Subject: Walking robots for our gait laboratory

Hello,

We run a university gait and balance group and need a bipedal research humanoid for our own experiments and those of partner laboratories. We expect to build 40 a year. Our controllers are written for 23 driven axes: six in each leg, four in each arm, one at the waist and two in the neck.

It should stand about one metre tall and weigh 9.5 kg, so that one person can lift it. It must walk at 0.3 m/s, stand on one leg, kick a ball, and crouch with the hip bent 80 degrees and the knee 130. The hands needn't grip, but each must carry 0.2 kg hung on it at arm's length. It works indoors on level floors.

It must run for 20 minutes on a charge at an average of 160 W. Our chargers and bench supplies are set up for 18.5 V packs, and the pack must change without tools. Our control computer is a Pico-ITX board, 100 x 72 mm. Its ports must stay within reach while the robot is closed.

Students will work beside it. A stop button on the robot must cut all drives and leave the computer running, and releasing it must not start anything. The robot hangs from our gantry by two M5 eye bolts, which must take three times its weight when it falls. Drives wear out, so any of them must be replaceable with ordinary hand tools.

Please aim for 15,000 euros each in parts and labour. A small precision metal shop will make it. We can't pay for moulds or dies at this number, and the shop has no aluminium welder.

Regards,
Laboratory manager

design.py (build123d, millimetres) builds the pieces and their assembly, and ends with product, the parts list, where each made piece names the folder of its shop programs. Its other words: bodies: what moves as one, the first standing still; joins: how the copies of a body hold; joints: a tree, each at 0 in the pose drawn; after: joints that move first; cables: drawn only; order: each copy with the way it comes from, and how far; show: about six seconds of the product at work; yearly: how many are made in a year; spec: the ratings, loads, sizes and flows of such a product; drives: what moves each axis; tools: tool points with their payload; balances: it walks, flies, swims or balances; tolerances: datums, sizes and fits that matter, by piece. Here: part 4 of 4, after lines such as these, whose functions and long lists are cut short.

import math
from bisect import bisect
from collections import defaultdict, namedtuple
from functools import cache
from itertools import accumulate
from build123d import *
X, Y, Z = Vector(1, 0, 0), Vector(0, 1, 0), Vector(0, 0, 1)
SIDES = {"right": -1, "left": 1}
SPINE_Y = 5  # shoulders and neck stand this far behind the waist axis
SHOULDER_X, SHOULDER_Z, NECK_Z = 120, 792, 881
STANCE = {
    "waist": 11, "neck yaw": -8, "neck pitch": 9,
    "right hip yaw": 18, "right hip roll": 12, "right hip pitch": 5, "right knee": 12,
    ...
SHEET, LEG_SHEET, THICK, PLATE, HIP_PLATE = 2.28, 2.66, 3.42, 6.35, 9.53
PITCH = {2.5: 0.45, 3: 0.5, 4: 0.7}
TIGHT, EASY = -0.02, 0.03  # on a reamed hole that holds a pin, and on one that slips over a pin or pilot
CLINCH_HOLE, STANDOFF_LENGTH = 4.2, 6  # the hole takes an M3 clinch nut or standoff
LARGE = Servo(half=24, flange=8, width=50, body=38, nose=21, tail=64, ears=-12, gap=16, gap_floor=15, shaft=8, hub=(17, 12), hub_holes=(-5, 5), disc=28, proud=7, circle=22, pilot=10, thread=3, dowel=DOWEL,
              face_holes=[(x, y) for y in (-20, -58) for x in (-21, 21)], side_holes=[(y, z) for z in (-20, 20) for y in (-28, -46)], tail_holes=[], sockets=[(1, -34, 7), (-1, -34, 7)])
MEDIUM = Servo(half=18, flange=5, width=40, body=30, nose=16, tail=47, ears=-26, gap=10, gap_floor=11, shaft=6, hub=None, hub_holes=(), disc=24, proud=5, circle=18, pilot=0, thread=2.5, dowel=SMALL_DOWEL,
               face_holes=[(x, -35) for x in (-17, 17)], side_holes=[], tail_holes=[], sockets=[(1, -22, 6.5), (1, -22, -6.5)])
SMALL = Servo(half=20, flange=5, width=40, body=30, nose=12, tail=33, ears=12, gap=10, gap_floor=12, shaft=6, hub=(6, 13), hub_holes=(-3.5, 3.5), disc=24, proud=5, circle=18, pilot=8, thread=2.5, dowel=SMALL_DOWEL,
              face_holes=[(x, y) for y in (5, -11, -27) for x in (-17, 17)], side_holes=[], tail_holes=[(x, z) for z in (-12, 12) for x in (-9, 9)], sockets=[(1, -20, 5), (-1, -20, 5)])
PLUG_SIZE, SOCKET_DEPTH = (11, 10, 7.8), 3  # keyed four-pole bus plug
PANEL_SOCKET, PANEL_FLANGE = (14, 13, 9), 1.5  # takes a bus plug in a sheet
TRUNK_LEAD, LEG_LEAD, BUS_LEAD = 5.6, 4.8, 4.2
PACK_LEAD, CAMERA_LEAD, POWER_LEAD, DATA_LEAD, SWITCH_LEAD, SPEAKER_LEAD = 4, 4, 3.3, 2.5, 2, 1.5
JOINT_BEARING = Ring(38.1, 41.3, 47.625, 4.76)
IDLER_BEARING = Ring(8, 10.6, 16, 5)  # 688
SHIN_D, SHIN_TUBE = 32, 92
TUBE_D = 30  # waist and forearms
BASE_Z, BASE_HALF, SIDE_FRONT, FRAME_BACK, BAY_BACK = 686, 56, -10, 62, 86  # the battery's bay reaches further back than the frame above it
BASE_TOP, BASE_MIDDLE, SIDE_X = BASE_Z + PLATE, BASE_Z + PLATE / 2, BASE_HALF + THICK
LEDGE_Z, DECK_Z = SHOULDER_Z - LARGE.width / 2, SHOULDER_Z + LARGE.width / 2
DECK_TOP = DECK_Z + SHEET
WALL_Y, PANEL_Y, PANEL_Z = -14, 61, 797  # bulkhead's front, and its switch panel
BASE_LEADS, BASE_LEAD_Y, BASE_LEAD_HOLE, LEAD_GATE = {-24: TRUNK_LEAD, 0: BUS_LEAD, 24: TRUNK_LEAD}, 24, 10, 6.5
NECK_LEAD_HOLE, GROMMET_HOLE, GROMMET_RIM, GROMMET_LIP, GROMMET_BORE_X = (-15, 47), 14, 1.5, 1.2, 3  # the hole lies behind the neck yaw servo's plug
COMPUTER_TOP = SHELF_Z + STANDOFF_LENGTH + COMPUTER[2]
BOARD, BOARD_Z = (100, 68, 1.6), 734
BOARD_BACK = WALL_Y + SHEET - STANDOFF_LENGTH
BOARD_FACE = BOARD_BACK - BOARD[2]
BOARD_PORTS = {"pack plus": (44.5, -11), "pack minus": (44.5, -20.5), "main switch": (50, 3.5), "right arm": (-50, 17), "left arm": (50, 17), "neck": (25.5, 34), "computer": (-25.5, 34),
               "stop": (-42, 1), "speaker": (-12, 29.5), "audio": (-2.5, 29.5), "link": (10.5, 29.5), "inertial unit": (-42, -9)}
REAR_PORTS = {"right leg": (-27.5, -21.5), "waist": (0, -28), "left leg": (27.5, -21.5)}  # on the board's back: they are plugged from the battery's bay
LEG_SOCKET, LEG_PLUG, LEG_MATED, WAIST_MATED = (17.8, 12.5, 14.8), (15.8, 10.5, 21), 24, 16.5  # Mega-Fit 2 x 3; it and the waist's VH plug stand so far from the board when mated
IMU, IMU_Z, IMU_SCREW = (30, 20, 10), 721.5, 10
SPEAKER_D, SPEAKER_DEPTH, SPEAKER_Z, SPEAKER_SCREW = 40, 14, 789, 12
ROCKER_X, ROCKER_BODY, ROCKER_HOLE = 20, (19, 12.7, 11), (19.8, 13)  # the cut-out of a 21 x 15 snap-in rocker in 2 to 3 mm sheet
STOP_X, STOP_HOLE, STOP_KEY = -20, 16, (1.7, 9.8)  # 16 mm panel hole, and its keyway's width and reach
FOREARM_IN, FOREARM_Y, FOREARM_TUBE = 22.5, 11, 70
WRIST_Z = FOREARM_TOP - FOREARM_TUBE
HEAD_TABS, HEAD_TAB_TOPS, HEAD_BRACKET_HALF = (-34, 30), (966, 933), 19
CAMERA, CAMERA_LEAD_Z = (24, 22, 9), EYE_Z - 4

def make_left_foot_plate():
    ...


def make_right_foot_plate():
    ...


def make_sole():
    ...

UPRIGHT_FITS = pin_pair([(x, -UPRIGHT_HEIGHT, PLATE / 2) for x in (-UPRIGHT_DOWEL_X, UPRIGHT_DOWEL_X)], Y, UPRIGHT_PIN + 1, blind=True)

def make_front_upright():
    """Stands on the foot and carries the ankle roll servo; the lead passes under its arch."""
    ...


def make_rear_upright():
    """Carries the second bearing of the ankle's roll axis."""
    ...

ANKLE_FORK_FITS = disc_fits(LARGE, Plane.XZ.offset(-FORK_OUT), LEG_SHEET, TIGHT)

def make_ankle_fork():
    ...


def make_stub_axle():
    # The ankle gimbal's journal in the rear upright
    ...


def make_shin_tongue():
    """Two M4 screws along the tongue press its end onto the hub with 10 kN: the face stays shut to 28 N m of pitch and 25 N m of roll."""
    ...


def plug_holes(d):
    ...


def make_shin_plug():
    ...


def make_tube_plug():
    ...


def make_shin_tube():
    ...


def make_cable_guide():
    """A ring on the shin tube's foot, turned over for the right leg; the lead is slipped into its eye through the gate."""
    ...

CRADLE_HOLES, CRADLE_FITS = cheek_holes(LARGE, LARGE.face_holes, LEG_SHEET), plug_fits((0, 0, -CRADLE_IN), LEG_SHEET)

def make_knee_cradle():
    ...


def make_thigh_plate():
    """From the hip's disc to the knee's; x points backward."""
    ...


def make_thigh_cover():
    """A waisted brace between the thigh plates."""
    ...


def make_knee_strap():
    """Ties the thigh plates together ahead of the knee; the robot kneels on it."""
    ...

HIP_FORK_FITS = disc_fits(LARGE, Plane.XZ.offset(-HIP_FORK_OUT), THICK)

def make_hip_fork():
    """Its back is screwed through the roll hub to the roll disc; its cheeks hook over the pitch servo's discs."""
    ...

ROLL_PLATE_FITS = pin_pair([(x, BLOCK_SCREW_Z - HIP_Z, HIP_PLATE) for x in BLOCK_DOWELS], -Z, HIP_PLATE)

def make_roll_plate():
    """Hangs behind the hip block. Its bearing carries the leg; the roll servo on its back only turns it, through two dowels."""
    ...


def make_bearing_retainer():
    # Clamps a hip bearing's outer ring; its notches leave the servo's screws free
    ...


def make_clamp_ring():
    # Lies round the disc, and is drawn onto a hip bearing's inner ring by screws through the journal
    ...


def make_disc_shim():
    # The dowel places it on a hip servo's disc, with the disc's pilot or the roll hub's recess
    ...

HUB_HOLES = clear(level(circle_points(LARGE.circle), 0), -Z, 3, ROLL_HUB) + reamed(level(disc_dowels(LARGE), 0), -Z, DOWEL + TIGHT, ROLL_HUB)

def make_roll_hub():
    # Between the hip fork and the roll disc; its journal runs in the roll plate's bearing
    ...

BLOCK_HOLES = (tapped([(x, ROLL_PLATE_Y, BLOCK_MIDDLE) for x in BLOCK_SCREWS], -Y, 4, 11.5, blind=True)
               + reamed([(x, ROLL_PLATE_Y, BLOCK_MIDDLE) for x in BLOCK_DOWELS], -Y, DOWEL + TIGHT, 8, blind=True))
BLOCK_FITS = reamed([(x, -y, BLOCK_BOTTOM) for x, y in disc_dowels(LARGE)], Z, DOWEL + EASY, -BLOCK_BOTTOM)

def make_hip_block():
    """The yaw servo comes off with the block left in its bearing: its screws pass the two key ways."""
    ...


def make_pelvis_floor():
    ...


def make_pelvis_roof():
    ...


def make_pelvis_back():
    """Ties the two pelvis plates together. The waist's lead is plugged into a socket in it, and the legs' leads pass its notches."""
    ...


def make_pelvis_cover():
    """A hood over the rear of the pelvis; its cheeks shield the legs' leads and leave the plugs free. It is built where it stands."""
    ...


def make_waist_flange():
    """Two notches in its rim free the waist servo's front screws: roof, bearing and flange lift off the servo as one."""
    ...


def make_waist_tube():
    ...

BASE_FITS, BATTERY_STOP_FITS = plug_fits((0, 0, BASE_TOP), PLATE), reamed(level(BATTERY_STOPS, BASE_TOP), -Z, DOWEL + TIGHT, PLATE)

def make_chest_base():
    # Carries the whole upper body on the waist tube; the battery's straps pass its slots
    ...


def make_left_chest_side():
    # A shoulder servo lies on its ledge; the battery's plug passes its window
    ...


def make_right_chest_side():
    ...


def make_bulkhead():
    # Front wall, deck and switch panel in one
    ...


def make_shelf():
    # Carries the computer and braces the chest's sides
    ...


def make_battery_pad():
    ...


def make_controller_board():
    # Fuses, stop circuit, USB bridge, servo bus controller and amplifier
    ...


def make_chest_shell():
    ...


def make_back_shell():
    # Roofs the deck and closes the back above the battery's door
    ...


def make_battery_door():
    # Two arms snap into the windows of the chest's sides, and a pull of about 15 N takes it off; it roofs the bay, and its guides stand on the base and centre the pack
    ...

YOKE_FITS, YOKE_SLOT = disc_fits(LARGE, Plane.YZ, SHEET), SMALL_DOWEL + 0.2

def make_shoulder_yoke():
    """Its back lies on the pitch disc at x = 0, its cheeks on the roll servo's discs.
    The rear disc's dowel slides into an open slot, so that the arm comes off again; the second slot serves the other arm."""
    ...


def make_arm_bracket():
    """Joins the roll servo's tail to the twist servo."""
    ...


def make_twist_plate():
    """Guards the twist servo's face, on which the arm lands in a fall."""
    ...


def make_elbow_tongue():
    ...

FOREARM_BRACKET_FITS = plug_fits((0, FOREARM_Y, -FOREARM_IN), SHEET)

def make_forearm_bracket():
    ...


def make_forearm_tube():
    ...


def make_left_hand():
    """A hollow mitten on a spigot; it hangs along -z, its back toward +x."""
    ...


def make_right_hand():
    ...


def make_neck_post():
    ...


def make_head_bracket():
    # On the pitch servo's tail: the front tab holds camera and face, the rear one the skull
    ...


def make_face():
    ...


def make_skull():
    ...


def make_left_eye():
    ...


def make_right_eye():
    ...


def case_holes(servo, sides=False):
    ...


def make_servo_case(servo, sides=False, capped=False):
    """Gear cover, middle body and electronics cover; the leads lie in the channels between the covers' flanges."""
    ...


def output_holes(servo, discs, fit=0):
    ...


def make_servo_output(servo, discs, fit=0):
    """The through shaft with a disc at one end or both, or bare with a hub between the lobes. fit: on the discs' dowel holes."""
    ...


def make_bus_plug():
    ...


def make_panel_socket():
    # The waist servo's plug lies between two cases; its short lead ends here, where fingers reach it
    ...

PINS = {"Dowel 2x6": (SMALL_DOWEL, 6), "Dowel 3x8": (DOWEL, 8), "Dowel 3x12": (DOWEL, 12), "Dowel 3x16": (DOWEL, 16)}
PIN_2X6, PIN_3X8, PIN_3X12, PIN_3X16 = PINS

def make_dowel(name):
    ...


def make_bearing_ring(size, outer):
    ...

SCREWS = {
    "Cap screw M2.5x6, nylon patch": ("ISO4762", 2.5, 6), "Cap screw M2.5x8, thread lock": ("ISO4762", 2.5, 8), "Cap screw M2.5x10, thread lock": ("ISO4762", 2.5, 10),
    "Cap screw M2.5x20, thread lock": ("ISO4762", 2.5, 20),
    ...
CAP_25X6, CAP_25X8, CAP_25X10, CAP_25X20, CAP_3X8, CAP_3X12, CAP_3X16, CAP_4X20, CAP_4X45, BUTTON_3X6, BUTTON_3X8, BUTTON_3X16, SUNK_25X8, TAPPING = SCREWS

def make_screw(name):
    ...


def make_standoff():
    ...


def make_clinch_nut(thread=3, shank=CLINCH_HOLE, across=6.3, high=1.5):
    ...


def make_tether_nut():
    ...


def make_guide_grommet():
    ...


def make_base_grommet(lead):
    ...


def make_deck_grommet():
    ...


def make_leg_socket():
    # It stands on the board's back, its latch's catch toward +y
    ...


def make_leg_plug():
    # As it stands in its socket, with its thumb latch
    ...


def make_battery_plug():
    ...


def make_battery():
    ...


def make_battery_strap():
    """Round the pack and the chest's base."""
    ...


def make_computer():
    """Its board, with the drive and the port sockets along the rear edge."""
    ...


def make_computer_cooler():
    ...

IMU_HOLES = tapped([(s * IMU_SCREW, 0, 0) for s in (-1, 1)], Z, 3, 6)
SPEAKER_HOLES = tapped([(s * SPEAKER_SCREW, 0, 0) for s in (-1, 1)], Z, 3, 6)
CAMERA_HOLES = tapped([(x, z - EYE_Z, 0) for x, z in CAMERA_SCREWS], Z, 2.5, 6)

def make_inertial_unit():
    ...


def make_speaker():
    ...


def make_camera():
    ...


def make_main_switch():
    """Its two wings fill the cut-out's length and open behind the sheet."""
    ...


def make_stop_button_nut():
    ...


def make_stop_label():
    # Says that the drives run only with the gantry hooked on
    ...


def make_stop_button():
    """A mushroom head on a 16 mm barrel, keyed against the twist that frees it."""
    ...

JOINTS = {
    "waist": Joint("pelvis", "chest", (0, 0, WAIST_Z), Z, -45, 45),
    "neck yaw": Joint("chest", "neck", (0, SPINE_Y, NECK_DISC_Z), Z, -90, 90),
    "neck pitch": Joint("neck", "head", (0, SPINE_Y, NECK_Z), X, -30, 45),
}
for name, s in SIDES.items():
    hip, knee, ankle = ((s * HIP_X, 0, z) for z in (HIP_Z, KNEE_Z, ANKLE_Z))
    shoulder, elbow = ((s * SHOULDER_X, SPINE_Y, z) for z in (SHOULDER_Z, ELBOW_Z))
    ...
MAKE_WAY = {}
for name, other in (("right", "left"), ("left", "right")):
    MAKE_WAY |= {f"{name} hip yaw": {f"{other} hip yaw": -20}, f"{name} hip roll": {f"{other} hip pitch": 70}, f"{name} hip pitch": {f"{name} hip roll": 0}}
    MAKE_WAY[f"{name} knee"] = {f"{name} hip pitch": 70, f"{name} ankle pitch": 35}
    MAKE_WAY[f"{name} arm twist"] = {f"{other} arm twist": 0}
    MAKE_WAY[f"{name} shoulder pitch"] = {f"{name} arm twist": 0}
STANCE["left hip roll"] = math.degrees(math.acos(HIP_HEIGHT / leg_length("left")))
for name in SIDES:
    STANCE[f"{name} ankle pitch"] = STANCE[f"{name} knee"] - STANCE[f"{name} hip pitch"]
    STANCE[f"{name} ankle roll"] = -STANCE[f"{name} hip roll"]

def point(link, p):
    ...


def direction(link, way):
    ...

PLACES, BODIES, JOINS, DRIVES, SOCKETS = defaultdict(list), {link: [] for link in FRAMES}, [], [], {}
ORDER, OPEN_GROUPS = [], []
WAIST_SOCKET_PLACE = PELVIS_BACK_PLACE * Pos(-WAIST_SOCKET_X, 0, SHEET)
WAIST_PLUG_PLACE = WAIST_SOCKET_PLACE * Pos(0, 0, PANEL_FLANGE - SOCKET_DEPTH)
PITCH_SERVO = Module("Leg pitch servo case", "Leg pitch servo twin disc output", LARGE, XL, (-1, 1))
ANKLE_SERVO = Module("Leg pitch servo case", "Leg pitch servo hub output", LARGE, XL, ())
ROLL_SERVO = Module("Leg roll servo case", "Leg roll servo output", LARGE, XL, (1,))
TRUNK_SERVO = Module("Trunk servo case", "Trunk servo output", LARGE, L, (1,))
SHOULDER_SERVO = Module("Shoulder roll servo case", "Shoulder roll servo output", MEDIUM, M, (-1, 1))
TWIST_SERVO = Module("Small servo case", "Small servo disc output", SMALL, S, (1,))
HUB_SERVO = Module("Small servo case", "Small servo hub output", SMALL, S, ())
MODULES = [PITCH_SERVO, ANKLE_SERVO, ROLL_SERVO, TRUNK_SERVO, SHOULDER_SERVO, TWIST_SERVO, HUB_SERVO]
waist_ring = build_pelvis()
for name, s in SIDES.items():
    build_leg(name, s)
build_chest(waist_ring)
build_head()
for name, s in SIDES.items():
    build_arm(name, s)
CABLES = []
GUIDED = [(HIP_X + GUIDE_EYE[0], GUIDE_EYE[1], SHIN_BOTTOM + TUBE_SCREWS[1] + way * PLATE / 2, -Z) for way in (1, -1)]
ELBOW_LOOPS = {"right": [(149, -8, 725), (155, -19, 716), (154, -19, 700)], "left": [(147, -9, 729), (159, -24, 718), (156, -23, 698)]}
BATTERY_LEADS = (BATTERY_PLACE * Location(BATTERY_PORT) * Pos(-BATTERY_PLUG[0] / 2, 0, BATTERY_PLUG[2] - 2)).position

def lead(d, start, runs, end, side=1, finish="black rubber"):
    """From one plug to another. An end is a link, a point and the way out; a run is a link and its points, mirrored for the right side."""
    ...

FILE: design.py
def gripped(hole, first, last, bore=0):
    """Points straight through a grommet, from one face of its panel to the other. bore: +1 or -1, where it has two."""
    way = math.copysign(1, last - first)
    return [(hole[0] + bore * GROMMET_BORE_X, hole[1], z, way * Z) for z in (first - way * GROMMET_LIP, last + way * GROMMET_LIP)]


def plug(joint, way, aside=0, number=0):
    """aside: +1 or -1 along the servo's axis, where two leads leave a plug side by side."""
    link, middle, axis = SOCKETS[joint][number]
    return link, middle + way * PLUG_SIZE[1] / 2 + axis * aside * TRUNK_LEAD / 2, way


def inside(p, way):
    return "chest", Vector(p), way


def port(name, core=0):
    """A plug at the controller board's edge, on its face or on its back; core picks one lead of a pair."""
    if name in REAR_PORTS:
        x, z = REAR_PORTS[name]
        return inside((min(BASE_LEADS, key=lambda hole: abs(hole - x)), BOARD_BACK + (LEG_MATED if x else WAIST_MATED), BOARD_Z + z), Y)
    x, y = BOARD_PORTS[name]
    way = X * math.copysign(1, x) if abs(x) == BOARD[0] / 2 else Z * math.copysign(1, y) if abs(y) == BOARD[1] / 2 else -Y
    return inside(Vector(x, BOARD_FACE, BOARD_Z + y) + (X * core - Y * 8 if way == -Y else Z * 2 * core - Y * 4.5), way)


def bent_into(start, hole, first, last, bore=0):
    """From a plug that looks back, in the widest quarter circle, and on through a grommet."""
    mouth, back = gripped(hole, first, last, bore)
    (x, y, z, way), plug_end = mouth, start[1]
    radius = min(y - plug_end.Y, abs(z - plug_end.Z))
    slopes = [Y.rotate(Axis.X, way.Z * angle) for angle in (30, 60)]
    return [*((x, y - radius * (1 - abs(slope.Z)), plug_end.Z + way.Z * radius * (1 - slope.Y), slope) for slope in slopes), mouth, back]


for name, s in SIDES.items():
    hip, gimbal, thigh, shin, ankle, foot, upper, forearm = (f"{name} {link}" for link in ("hip", "hip gimbal", "thigh", "shin", "ankle gimbal", "foot", "upper arm", "forearm"))
    lead(TRUNK_LEAD, start := port(f"{name} leg"), [("chest", *bent_into(start, (max(BASE_LEADS), BASE_LEAD_Y), BASE_TOP, BASE_Z), (20, 28, 666)), ("pelvis", (12, 50, 645), (25, 80, 634), (50, 100, 614), (74, 92, 592), (82, 63, 583, -Y))], plug(f"{name} hip yaw", Y, -1), s)
    lead(TRUNK_LEAD, plug(f"{name} hip yaw", Y, 1), [("pelvis", (82, 62, 576, Y)), (hip, (78, 100, 557), (81, 88, 515), (83, 70, 497))], plug(f"{name} hip roll", Z), s)
    lead(TRUNK_LEAD, plug(f"{name} hip roll", -Z), [(hip, (81, 63, 442), (71, 53, 421)), (gimbal, (41, 18, 418), (47, -14, 428), (47, -24, 445))], plug(f"{name} hip pitch", -Z, 1), s)
    lead(LEG_LEAD, plug(f"{name} hip pitch", -Z, -1), [(gimbal, (58, -24, 449)), (thigh, (75, -6, 430), (74, 14, 420), (54, 24, 411), (32, 9, 395), (30, 0, 363), (35, 5, 336), (52, -3, 316)), (shin, (57, -15, 300), (56, -23, 284))], plug(f"{name} knee", Z, -1), s)
    lead(LEG_LEAD, plug(f"{name} knee", Z, 1), [(shin, (50, -22, 280), (56, -14, 288), (62, 1, 288), (58, 20, 283), (54, 28, 274), (49, 30, 249), (50, 39, 229), (49, 62, 197), (44, 36, 164), *GUIDED), (ankle, (42, 24, 82), (47, 24, 69))], plug(f"{name} ankle pitch", Z), s)
    lead(LEG_LEAD, plug(f"{name} ankle pitch", -Z), [(ankle, (51, 23, 27), (53, 13, 14), (53, -8, 8)), (foot, (47, -38, 7), (36, -53, 20))], plug(f"{name} ankle roll", -Z), s)
    lead(BUS_LEAD, port(f"{name} arm"), [("chest", (64, -20, 757), (68, -12, 776), (66, -4, 797), (67, 8, 810), (69, 22, 815))], plug(f"{name} shoulder pitch", -Y, -1), s)
    lead(BUS_LEAD, plug(f"{name} shoulder pitch", -Y, 1), [("chest", (82, 16, 823)), (upper, (108, -18, 842), (140, -18, 842), (157, -9, 822), (146, -2, 796))], plug(f"{name} shoulder roll", Z, number=s < 0), s)
    lead(BUS_LEAD, plug(f"{name} shoulder roll", -Z, number=s > 0), [(upper, (144, 20, 745), (140, 43, 738), (117, 54, 734), (104, 46, 720))], plug(f"{name} arm twist", Y, number=1), s)
    lead(BUS_LEAD, plug(f"{name} arm twist", -Y), [(upper, *ELBOW_LOOPS[name]), (forearm, (133, 0, 689))], plug(f"{name} elbow", -Y), s)
lead(BUS_LEAD, start := port("waist"), [("chest", *bent_into(start, (0, BASE_LEAD_Y), BASE_TOP, BASE_Z), (0, 30, 664)), ("pelvis", (1, 50, 646), (6, 78, 633), (18, 96, 611), (26, 90, 591))],
     ("pelvis", (WAIST_PLUG_PLACE * Pos(0, 0, PLUG_SIZE[2])).position, Y))
lead(BUS_LEAD, ("pelvis", (WAIST_SOCKET_PLACE * Pos(0, 0, -PANEL_SOCKET[2])).position, -Y), [], plug("waist", Y, -1))
lead(BUS_LEAD, port("neck"), [("chest", (25, -17, 783), (23, -3, 792), (20, 8, 799))], plug("neck yaw", -Y))
lead(BUS_LEAD, start := plug("neck yaw", Y, number=1), [("chest", *bent_into(start, NECK_LEAD_HOLE, DECK_Z, DECK_TOP, -1)), ("head", (-18, 61, 847), (-7, 58, 860), (3, 31, 868), (2, 24, 876))], plug("neck pitch", -Z))
lead(CAMERA_LEAD, ("head", Vector(0, HEAD_TABS[0], CAMERA_LEAD_Z), Y), [("head", (4, -18, 932), (24, 6, 924), (24, 23, 897), (10, 55, 885)), ("chest", (-1, 75, 861), (-11, 50, 833), *gripped(NECK_LEAD_HOLE, DECK_TOP, DECK_Z, 1), (-3, 49, 794), (28, 42, 781), (37, 34, 768))], inside((38, 30, COMPUTER_TOP), Z))
for core, colour, pole in ((1, "red rubber", "pack plus"), (-1, "black rubber", "pack minus")):
    x, y = BOARD_PORTS[pole]
    lead(PACK_LEAD, inside((x, BOARD_FACE - 2.5, BOARD_Z + y), X), [("chest", (58, -19, 718.5 + 5 * core), (67, -4, 718.5 + 5 * core))], inside(BATTERY_LEADS + Z * 5.5 * core, -Y), finish=colour)
    lead(SWITCH_LEAD, port("main switch", core), [("chest", (65, -17, 741 + 2 * core), (64, -6, 755 + 2 * core), (47, -2 + 2 * core, 765), (34 + 2 * core, 12, 775), (26 + 2 * core, 31, 788))], inside((ROCKER_X + 3.5 * core, PANEL_Y + SHEET - 17, PANEL_Z), -Y), finish="red rubber")
    lead(SPEAKER_LEAD, port("speaker", core), [("chest", (-17 + core, -35, 764 + core), (-24.5, -32 + 2 * core, 770))], inside((-16, WALL_Y - SPEAKER_DEPTH / 2 + core, SPEAKER_Z - 12), Vector(-0.8, 0, -0.6)), finish=colour)
lead(POWER_LEAD, port("computer"), [("chest", (-26, -17, 780), (-30, -2, 781), (-36, 8, 770))], inside((-38, 12, COMPUTER_TOP), Z))
lead(DATA_LEAD, port("link"), [("chest", (16, -38, 769), (28, -33, 779), (30, -13, 776), (30, -6, 766))], inside((30, -5, COMPUTER_TOP), Z))
lead(DATA_LEAD, port("audio"), [("chest", (3, -39, 767), (23, -37, 780), (30, -26, 785), (32, -10, 782), (36, 3, 769))], inside((38, 8, COMPUTER_TOP), Z))
lead(DATA_LEAD, port("stop"), [("chest", (-41, -38, 742), (-35, -33, 768), (-30, -23, 784), (-30, -5, 786), (-31, 19, 788), (-27, 32, 794))], inside((STOP_X - 4, PANEL_Y + SHEET - 19, PANEL_Z), -Y))
lead(DATA_LEAD, port("inertial unit"), [("chest", (-40, -36, 717), (-32, -31, 703), (-23, -22, 696), (-14, -12, 697), (-11, -7, 704))], inside((-11, WALL_Y + SHEET + IMU[2] / 2, IMU_Z - IMU[1] / 2), -Z))


def copies(piece, shape):
    return [where * shape for where in PLACES[piece]]


if __name__ == "__main__":
    assembly = Compound(children=[
        *copies("Left foot plate", make_left_foot_plate()),  # Left foot plate
        *copies("Right foot plate", make_right_foot_plate()),  # Right foot plate
        *copies("Sole", make_sole()),  # Sole
        *copies("Front upright", make_front_upright()),  # Front upright
        *copies("Rear upright", make_rear_upright()),  # Rear upright
        *copies("Ankle fork", make_ankle_fork()),  # Ankle fork
        *copies("Stub axle", make_stub_axle()),  # Stub axle
        *copies("Shin tongue", make_shin_tongue()),  # Shin tongue
        *copies("Shin tube", make_shin_tube()),  # Shin tube
        *copies("Cable guide", make_cable_guide()),  # Cable guide
        *copies("Shin plug", make_shin_plug()),  # Shin plug
        *copies("Knee cradle", make_knee_cradle()),  # Knee cradle
        *copies("Thigh plate", make_thigh_plate()),  # Thigh plate
        *copies("Thigh cover", make_thigh_cover()),  # Thigh cover
        *copies("Knee strap", make_knee_strap()),  # Knee strap
        *copies("Hip fork", make_hip_fork()),  # Hip fork
        *copies("Roll plate", make_roll_plate()),  # Roll plate
        *copies("Roll hub", make_roll_hub()),  # Roll hub
        *copies("Bearing retainer", make_bearing_retainer()),  # Bearing retainer
        *copies("Clamp ring", make_clamp_ring()),  # Clamp ring
        *copies("Disc shim", make_disc_shim()),  # Disc shim
        *copies("Hip block", make_hip_block()),  # Hip block
        *copies("Pelvis floor", make_pelvis_floor()),  # Pelvis floor
        *copies("Pelvis roof", make_pelvis_roof()),  # Pelvis roof
        *copies("Pelvis back", make_pelvis_back()),  # Pelvis back
        *copies("Pelvis cover", make_pelvis_cover()),  # Pelvis cover
        *copies("Waist flange", make_waist_flange()),  # Waist flange
        *copies("Waist tube", make_waist_tube()),  # Waist tube
        *copies("Tube plug", make_tube_plug()),  # Tube plug
        *copies("Chest base", make_chest_base()),  # Chest base
        *copies("Left chest side", make_left_chest_side()),  # Left chest side
        *copies("Right chest side", make_right_chest_side()),  # Right chest side
        *copies("Bulkhead", make_bulkhead()),  # Bulkhead
        *copies("Shelf", make_shelf()),  # Shelf
        *copies("Battery pad", make_battery_pad()),  # Battery pad
        *copies("Controller board", make_controller_board()),  # Controller board
        *copies("Chest shell", make_chest_shell()),  # Chest shell
        *copies("Back shell", make_back_shell()),  # Back shell
        *copies("Battery door", make_battery_door()),  # Battery door
        *copies("Shoulder yoke", make_shoulder_yoke()),  # Shoulder yoke
        *copies("Arm bracket", make_arm_bracket()),  # Arm bracket
        *copies("Twist plate", make_twist_plate()),  # Twist plate
        *copies("Elbow tongue", make_elbow_tongue()),  # Elbow tongue
        *copies("Forearm bracket", make_forearm_bracket()),  # Forearm bracket
        *copies("Forearm tube", make_forearm_tube()),  # Forearm tube
        *copies("Left hand", make_left_hand()),  # Left hand
        *copies("Right hand", make_right_hand()),  # Right hand
        *copies("Neck post", make_neck_post()),  # Neck post
        *copies("Head bracket", make_head_bracket()),  # Head bracket
        *copies("Face", make_face()),  # Face
        *copies("Skull", make_skull()),  # Skull
        *copies("Left eye", make_left_eye()),  # Left eye
        *copies("Right eye", make_right_eye()),  # Right eye
        *copies("Bus plug", make_bus_plug()),  # Bus plug
        *copies("Panel socket", make_panel_socket()),  # Panel socket
        *copies("Leg socket", make_leg_socket()),  # Leg socket

        *copies("Leg plug", make_leg_plug()),  # Leg plug
        *copies("Standoff", make_standoff()),  # Standoff
        *copies("Clinch nut", make_clinch_nut()),  # Clinch nut
        *copies("Tether nut", make_tether_nut()),  # Tether nut
        *copies("Guide grommet", make_guide_grommet()),  # Guide grommet
        *copies("Leg grommet", make_base_grommet(TRUNK_LEAD)),  # Leg grommet
        *copies("Waist grommet", make_base_grommet(BUS_LEAD)),  # Waist grommet
        *copies("Deck grommet", make_deck_grommet()),  # Deck grommet
        *copies("Battery", make_battery()),  # Battery
        *copies("Battery plug", make_battery_plug()),  # Battery plug
        *copies("Battery strap", make_battery_strap()),  # Battery strap
        *copies("Computer", make_computer()),  # Computer
        *copies("Computer cooler", make_computer_cooler()),  # Computer cooler
        *copies("Inertial unit", make_inertial_unit()),  # Inertial unit
        *copies("Speaker", make_speaker()),  # Speaker
        *copies("Camera", make_camera()),  # Camera
        *copies("Main switch", make_main_switch()),  # Main switch
        *copies("Stop button", make_stop_button()),  # Stop button
        *copies("Stop button nut", make_stop_button_nut()),  # Stop button nut
        *copies("Stop label", make_stop_label()),  # Stop label
        *copies("Leg pitch servo case", make_servo_case(LARGE)),  # Leg pitch servo case
        *copies("Leg roll servo case", make_servo_case(LARGE, capped=True)),  # Leg roll servo case
        *copies("Trunk servo case", make_servo_case(LARGE, sides=True)),  # Trunk servo case
        *copies("Shoulder roll servo case", make_servo_case(MEDIUM)),  # Shoulder roll servo case
        *copies("Small servo case", make_servo_case(SMALL)),  # Small servo case
        *copies("Leg pitch servo twin disc output", make_servo_output(LARGE, PITCH_SERVO.discs)),  # Leg pitch servo twin disc output
        *copies("Leg pitch servo hub output", make_servo_output(LARGE, ANKLE_SERVO.discs)),  # Leg pitch servo hub output
        *copies("Leg roll servo output", make_servo_output(LARGE, ROLL_SERVO.discs, EASY)),  # Leg roll servo output
        *copies("Trunk servo output", make_servo_output(LARGE, TRUNK_SERVO.discs)),  # Trunk servo output
        *copies("Shoulder roll servo output", make_servo_output(MEDIUM, SHOULDER_SERVO.discs)),  # Shoulder roll servo output
        *copies("Small servo disc output", make_servo_output(SMALL, TWIST_SERVO.discs)),  # Small servo disc output
        *copies("Small servo hub output", make_servo_output(SMALL, HUB_SERVO.discs)),  # Small servo hub output
        *copies("Joint bearing outer ring", make_bearing_ring(JOINT_BEARING, outer=True)),  # Joint bearing outer ring
        *copies("Joint bearing inner ring", make_bearing_ring(JOINT_BEARING, outer=False)),  # Joint bearing inner ring
        *copies("Idler bearing outer ring", make_bearing_ring(IDLER_BEARING, outer=True)),  # Idler bearing outer ring
        *copies("Idler bearing inner ring", make_bearing_ring(IDLER_BEARING, outer=False)),  # Idler bearing inner ring
        *copies(CAP_25X6, make_screw(CAP_25X6)),  # Cap screw M2.5x6, nylon patch
        *copies(CAP_25X8, make_screw(CAP_25X8)),  # Cap screw M2.5x8, thread lock
        *copies(CAP_25X10, make_screw(CAP_25X10)),  # Cap screw M2.5x10, thread lock
        *copies(CAP_25X20, make_screw(CAP_25X20)),  # Cap screw M2.5x20, thread lock
        *copies(CAP_3X8, make_screw(CAP_3X8)),  # Cap screw M3x8, thread lock
        *copies(CAP_3X12, make_screw(CAP_3X12)),  # Cap screw M3x12, thread lock
        *copies(CAP_3X16, make_screw(CAP_3X16)),  # Cap screw M3x16, thread lock
        *copies(CAP_4X20, make_screw(CAP_4X20)),  # Cap screw M4x20, thread lock
        *copies(CAP_4X45, make_screw(CAP_4X45)),  # Cap screw M4x45, thread lock
        *copies(BUTTON_3X6, make_screw(BUTTON_3X6)),  # Button screw M3x6, nylon patch
        *copies(BUTTON_3X8, make_screw(BUTTON_3X8)),  # Button screw M3x8, nylon patch
        *copies(BUTTON_3X16, make_screw(BUTTON_3X16)),  # Button screw M3x16, nylon patch
        *copies(SUNK_25X8, make_screw(SUNK_25X8)),  # Countersunk screw M2.5x8, thread lock
        *copies(TAPPING, make_screw(TAPPING)),  # Tapping screw 2.9x9.5
        *copies(PIN_2X6, make_dowel(PIN_2X6)),  # Dowel 2x6
        *copies(PIN_3X8, make_dowel(PIN_3X8)),  # Dowel 3x8
        *copies(PIN_3X12, make_dowel(PIN_3X12)),  # Dowel 3x12
        *copies(PIN_3X16, make_dowel(PIN_3X16)),  # Dowel 3x16
    ])


def threads(holes):
    return [{"male": False, "d": h.thread, "pitch": PITCH[h.thread], "from": list(h.at), "to": list(h.at + h.along * h.thread_depth)} for h in holes if h.thread]


def made(material, finish, *names):
    return {name: {"folder": name.lower().replace(" ", "_"), "material": material, "finish": finish} for name in names}


def bought(what, finish, material, grams, holes=()):
    return {"bought": what, "finish": finish, "material": material, "grams": grams, **({"threads": threads(holes)} if holes else {})}


def servo_pieces(module):
    what, grams = module.rating.bought, module.rating.grams
    return {module.case: bought(what, "black plastic", "aluminium", round(0.9 * grams), case_holes(module.servo, module is TRUNK_SERVO)),
            module.output: bought(what, "aluminium", "steel", round(0.1 * grams), output_holes(module.servo, module.discs))}


def pose(angles):
    return {name: round(angles.get(name, 0) - STANCE[name], 2) for name in JOINTS}


def both(**angles):
    return {f"{name} {joint.replace('_', ' ')}": angle for name in SIDES for joint, angle in angles.items()}


def stand_on(name):
    lean = {f"{side} {joint}": way * (9 if side == name else -9) for side in SIDES for joint, way in (("hip roll", -1), ("ankle roll", 1))}
    return both(hip_pitch=13, knee=30, ankle_pitch=17, shoulder_roll=15, elbow=40) | lean


# Pilots and dowels that go in together: their holes are placed closely, on the mill or by jigs with hardened bushes.
CLOSE_HOLES = {"Front upright": UPRIGHT_FITS, "Rear upright": UPRIGHT_FITS, "Ankle fork": ANKLE_FORK_FITS, "Shin plug": plug_holes(SHIN_D), "Knee cradle": CRADLE_FITS, "Hip fork": HIP_FORK_FITS,
               "Roll hub": HUB_HOLES, "Roll plate": ROLL_PLATE_FITS, "Hip block": BLOCK_HOLES + BLOCK_FITS, "Tube plug": plug_holes(TUBE_D), "Chest base": BASE_FITS, "Shoulder yoke": YOKE_FITS,
               "Forearm bracket": FOREARM_BRACKET_FITS}
BRIGHT, BLACK, WHITE = "aluminium", "black paint", "white paint"
product = {
    "name": "Light humanoid robot",
    "yearly": 40,  # a research platform, built to order
    "pieces": {
        **made("aluminium 6061-T6", BRIGHT, "Left foot plate", "Right foot plate", "Front upright", "Rear upright", "Shin tube", "Shin plug", "Thigh plate", "Roll plate", "Roll hub", "Hip block",
               "Cable guide", "Bearing retainer", "Pelvis floor", "Waist flange", "Waist tube", "Tube plug", "Chest base", "Twist plate", "Forearm tube"),
        **made("stainless steel 304", "steel", "Clamp ring", "Disc shim"),
        **made("aluminium 6061-T6", WHITE, "Neck post"),
        **made("aluminium 6061-T6", BLACK, "Pelvis roof", "Pelvis back"),
        **made("aluminium 7075-T6", BRIGHT, "Shin tongue", "Elbow tongue", "Stub axle"),
        **made("aluminium 5052-H32", BRIGHT, "Knee cradle", "Hip fork", "Left chest side", "Right chest side", "Bulkhead", "Shelf", "Shoulder yoke", "Arm bracket", "Forearm bracket", "Head bracket"),
        **made("aluminium 5052-H32", BLACK, "Ankle fork"),
        **made("PA12", BLACK, "Pelvis cover"),
        **made("PA12", WHITE, "Thigh cover", "Knee strap", "Chest shell", "Back shell", "Battery door", "Left hand", "Right hand", "Face", "Skull"),
        **made("PA12", "#a5d6cd paint", "Left eye", "Right eye"),
        **made("rubber", "light grey rubber", "Sole"),
        **made("foam", "black foam", "Battery pad"),
        **made("FR4", "green", "Controller board"),
        **{name: piece for module in MODULES for name, piece in servo_pieces(module).items()},
        **{name: {"bought": f"{standard} {'M' * (standard != 'TAPPING')}{d}x{length}", "finish": "zinc steel"} for name, (standard, d, length) in SCREWS.items()},
        **{name: {"bought": f"ISO2338 {d}x{length}", "finish": "steel"} for name, (d, length) in PINS.items()},
        "Standoff": {"bought": f"STANDOFF M3x{STANDOFF_LENGTH}"},
        "Clinch nut": {"bought": "CLINCH M3"},
        "Tether nut": {"bought": "CLINCH M5"},
        "Guide grommet": bought("slit rubber grommet, bore 6, hole 9, panel 6.4", "black rubber", "rubber", 0.5),
        "Leg grommet": bought("slit strain relief grommet for a 5.6 mm cable, hole 10, panel 6.4", "black rubber", "rubber", 0.7),
        "Waist grommet": bought("slit strain relief grommet for a 4.2 mm cable, hole 10, panel 6.4", "black rubber", "rubber", 0.8),
        "Deck grommet": bought("slit strain relief grommet for a 4 mm and a 4.2 mm cable, hole 14, panel 2.3", "black rubber", "rubber", 1),
        "Idler bearing outer ring": {"bought": "BEARING 688"},
        "Idler bearing inner ring": {"bought": "BEARING 688"},
        "Joint bearing outer ring": bought("thin-section four-point contact ball bearing KAA15XL0 38.1x47.625x4.76", "steel", "steel", 11),
        "Joint bearing inner ring": bought("thin-section four-point contact ball bearing KAA15XL0 38.1x47.625x4.76", "steel", "steel", 7),
        "Bus plug": bought("keyed 4-pole bus plug, 10 A, crimped on its lead", "white plastic", "PA6", 2),
        "Panel socket": bought("snap-in panel socket for a 4-pole bus plug, 10 A, crimped on its lead", "white plastic", "PA6", 2),
        "Leg socket": bought("Mega-Fit 76829-0106 vertical header, 2 x 3 poles, 23 A a contact", "black plastic", "PA6", 5),
        "Leg plug": bought("Mega-Fit 170001-0106 latching receptacle, 2 x 3 poles, 23 A a contact, crimped on its lead", "black plastic", "PA6", 6),
        "Battery": bought("lithium polymer battery 18.5 V 3.7 Ah (68.4 Wh) 40 C, hard case with XT90 socket, with protection board and thermistor", "black plastic", "battery", 530),
        "Battery plug": bought("XT90 plug, angled, 90 A, soldered on its leads", "yellow plastic", "PA6", 9),
        "Battery strap": bought("hook and loop strap 16 x 280", "black fabric", "fabric", 3),
        "Computer": bought("Pico-ITX computer, dual core 1.7 GHz, 2 GB, 64 GB SSD, wireless, 9 to 24 V 18 W, with fan", "green plastic", "FR4", 130),
        "Computer cooler": bought("Pico-ITX computer, dual core 1.7 GHz, 2 GB, 64 GB SSD, wireless, 9 to 24 V 18 W, with fan", BLACK, "aluminium", 90),
        "Inertial unit": bought("nine-axis inertial sensor unit, 2 g, 5 V, I2C", "red plastic", "ABS", 12, IMU_HOLES),
        "Speaker": bought("enclosed speaker 40 mm, 4 ohm, 3 W", "black plastic", "ABS", 28, SPEAKER_HOLES),
        "Camera": bought("USB camera module 1600 x 1200 with microphone, 5 V", "black plastic", "ABS", 14, CAMERA_HOLES),
        "Main switch": bought("snap-in rocker switch, 24 V 6 A", "black plastic", "PA6", 5),
        "Stop button": bought("latching emergency stop button 16 mm, two normally closed contacts, 24 V 3 A", "red plastic", "PA6", 12) | {"threads": [{"male": True, "d": STOP_HOLE, "pitch": 1, "from": [0, 0, 0], "to": [0, 0, -8]}]},
        "Stop label": bought("engraved self-adhesive ABS label 74 x 12 x 0.8, in three lines: Run the drives only with the gantry hooked on, its lines no slacker than the experiment needs", "yellow plastic", "ABS", 0.8),
        "Stop button nut": bought("panel nut M16 x 1", "steel", "brass", 3) | {"threads": [{"male": False, "d": STOP_HOLE, "pitch": 1, "from": [0, 0, 0], "to": [0, 0, 3]}]},
    },
    "tolerances": {name: {"features": [{"at": [round(v, 3) for v in hole.at + hole.along], "d": hole.d, "position": 0.05} for hole in holes if hole.reamed and not hole.slot]} for name, holes in CLOSE_HOLES.items()},
    "bodies": BODIES,
    "joins": JOINS,
    "joints": [{"name": name, "type": "hinge", "on": j.on, "moves": j.moves, "at": point(j.on, j.at), "axis": direction(j.on, j.axis),
                "range": [round(j.low - STANCE[name], 2), round(j.high - STANCE[name], 2)],
                **({"after": {other: round(angle - STANCE[other], 2) for other, angle in MAKE_WAY[name].items()}} if name in MAKE_WAY else {})} for name, j in JOINTS.items()],
    "drives": DRIVES,
    # The hands don't grip: the payload is what is hung or strapped on them
    "tools": [{"on": f"{name.title()} hand-1", "at": point(f"{name} forearm", (s * (SHOULDER_X + 12), SPINE_Y + FOREARM_Y, WRIST_Z - 100)), "payload_kg": 0.2} for name, s in SIDES.items()],
    "balances": True,
    "cables": CABLES,
    "order": ORDER,
    "show": [
        {"move": pose(both(shoulder_roll=100, hip_roll=2, ankle_roll=-2) | {"neck yaw": 50, "waist": 20}), "seconds": 1.4},
        {"move": pose(both(hip_pitch=35, knee=68, ankle_pitch=33, shoulder_pitch=70, shoulder_roll=12, elbow=30) | {"neck pitch": 30}), "seconds": 1.2},
        {"move": pose(stand_on("left") | {"right hip pitch": 25, "right knee": 75, "right ankle pitch": 30, "waist": -20, "neck pitch": 35, "left shoulder pitch": -30, "right shoulder pitch": 30}), "seconds": 1},
        {"move": pose(stand_on("left") | {"right hip pitch": 55, "right knee": 10, "right ankle pitch": 10, "right hip yaw": 15, "waist": 20, "left shoulder pitch": 45, "right shoulder pitch": -35}), "seconds": 0.6},
        {"move": pose(stand_on("left") | {"right hip pitch": 28, "right knee": 56, "right ankle pitch": 28}), "seconds": 0.6},
        {"move": pose(both(shoulder_roll=12) | {"right shoulder roll": 85, "right arm twist": -80, "right elbow": 90, "neck yaw": -35, "neck pitch": -10}), "seconds": 1.2},
        {"move": pose(STANCE), "seconds": 1.2},
    ],
    "spec": {"grams": 9500, "volts": 18.5, "watts": 160, "run_hours": 0.33},
}
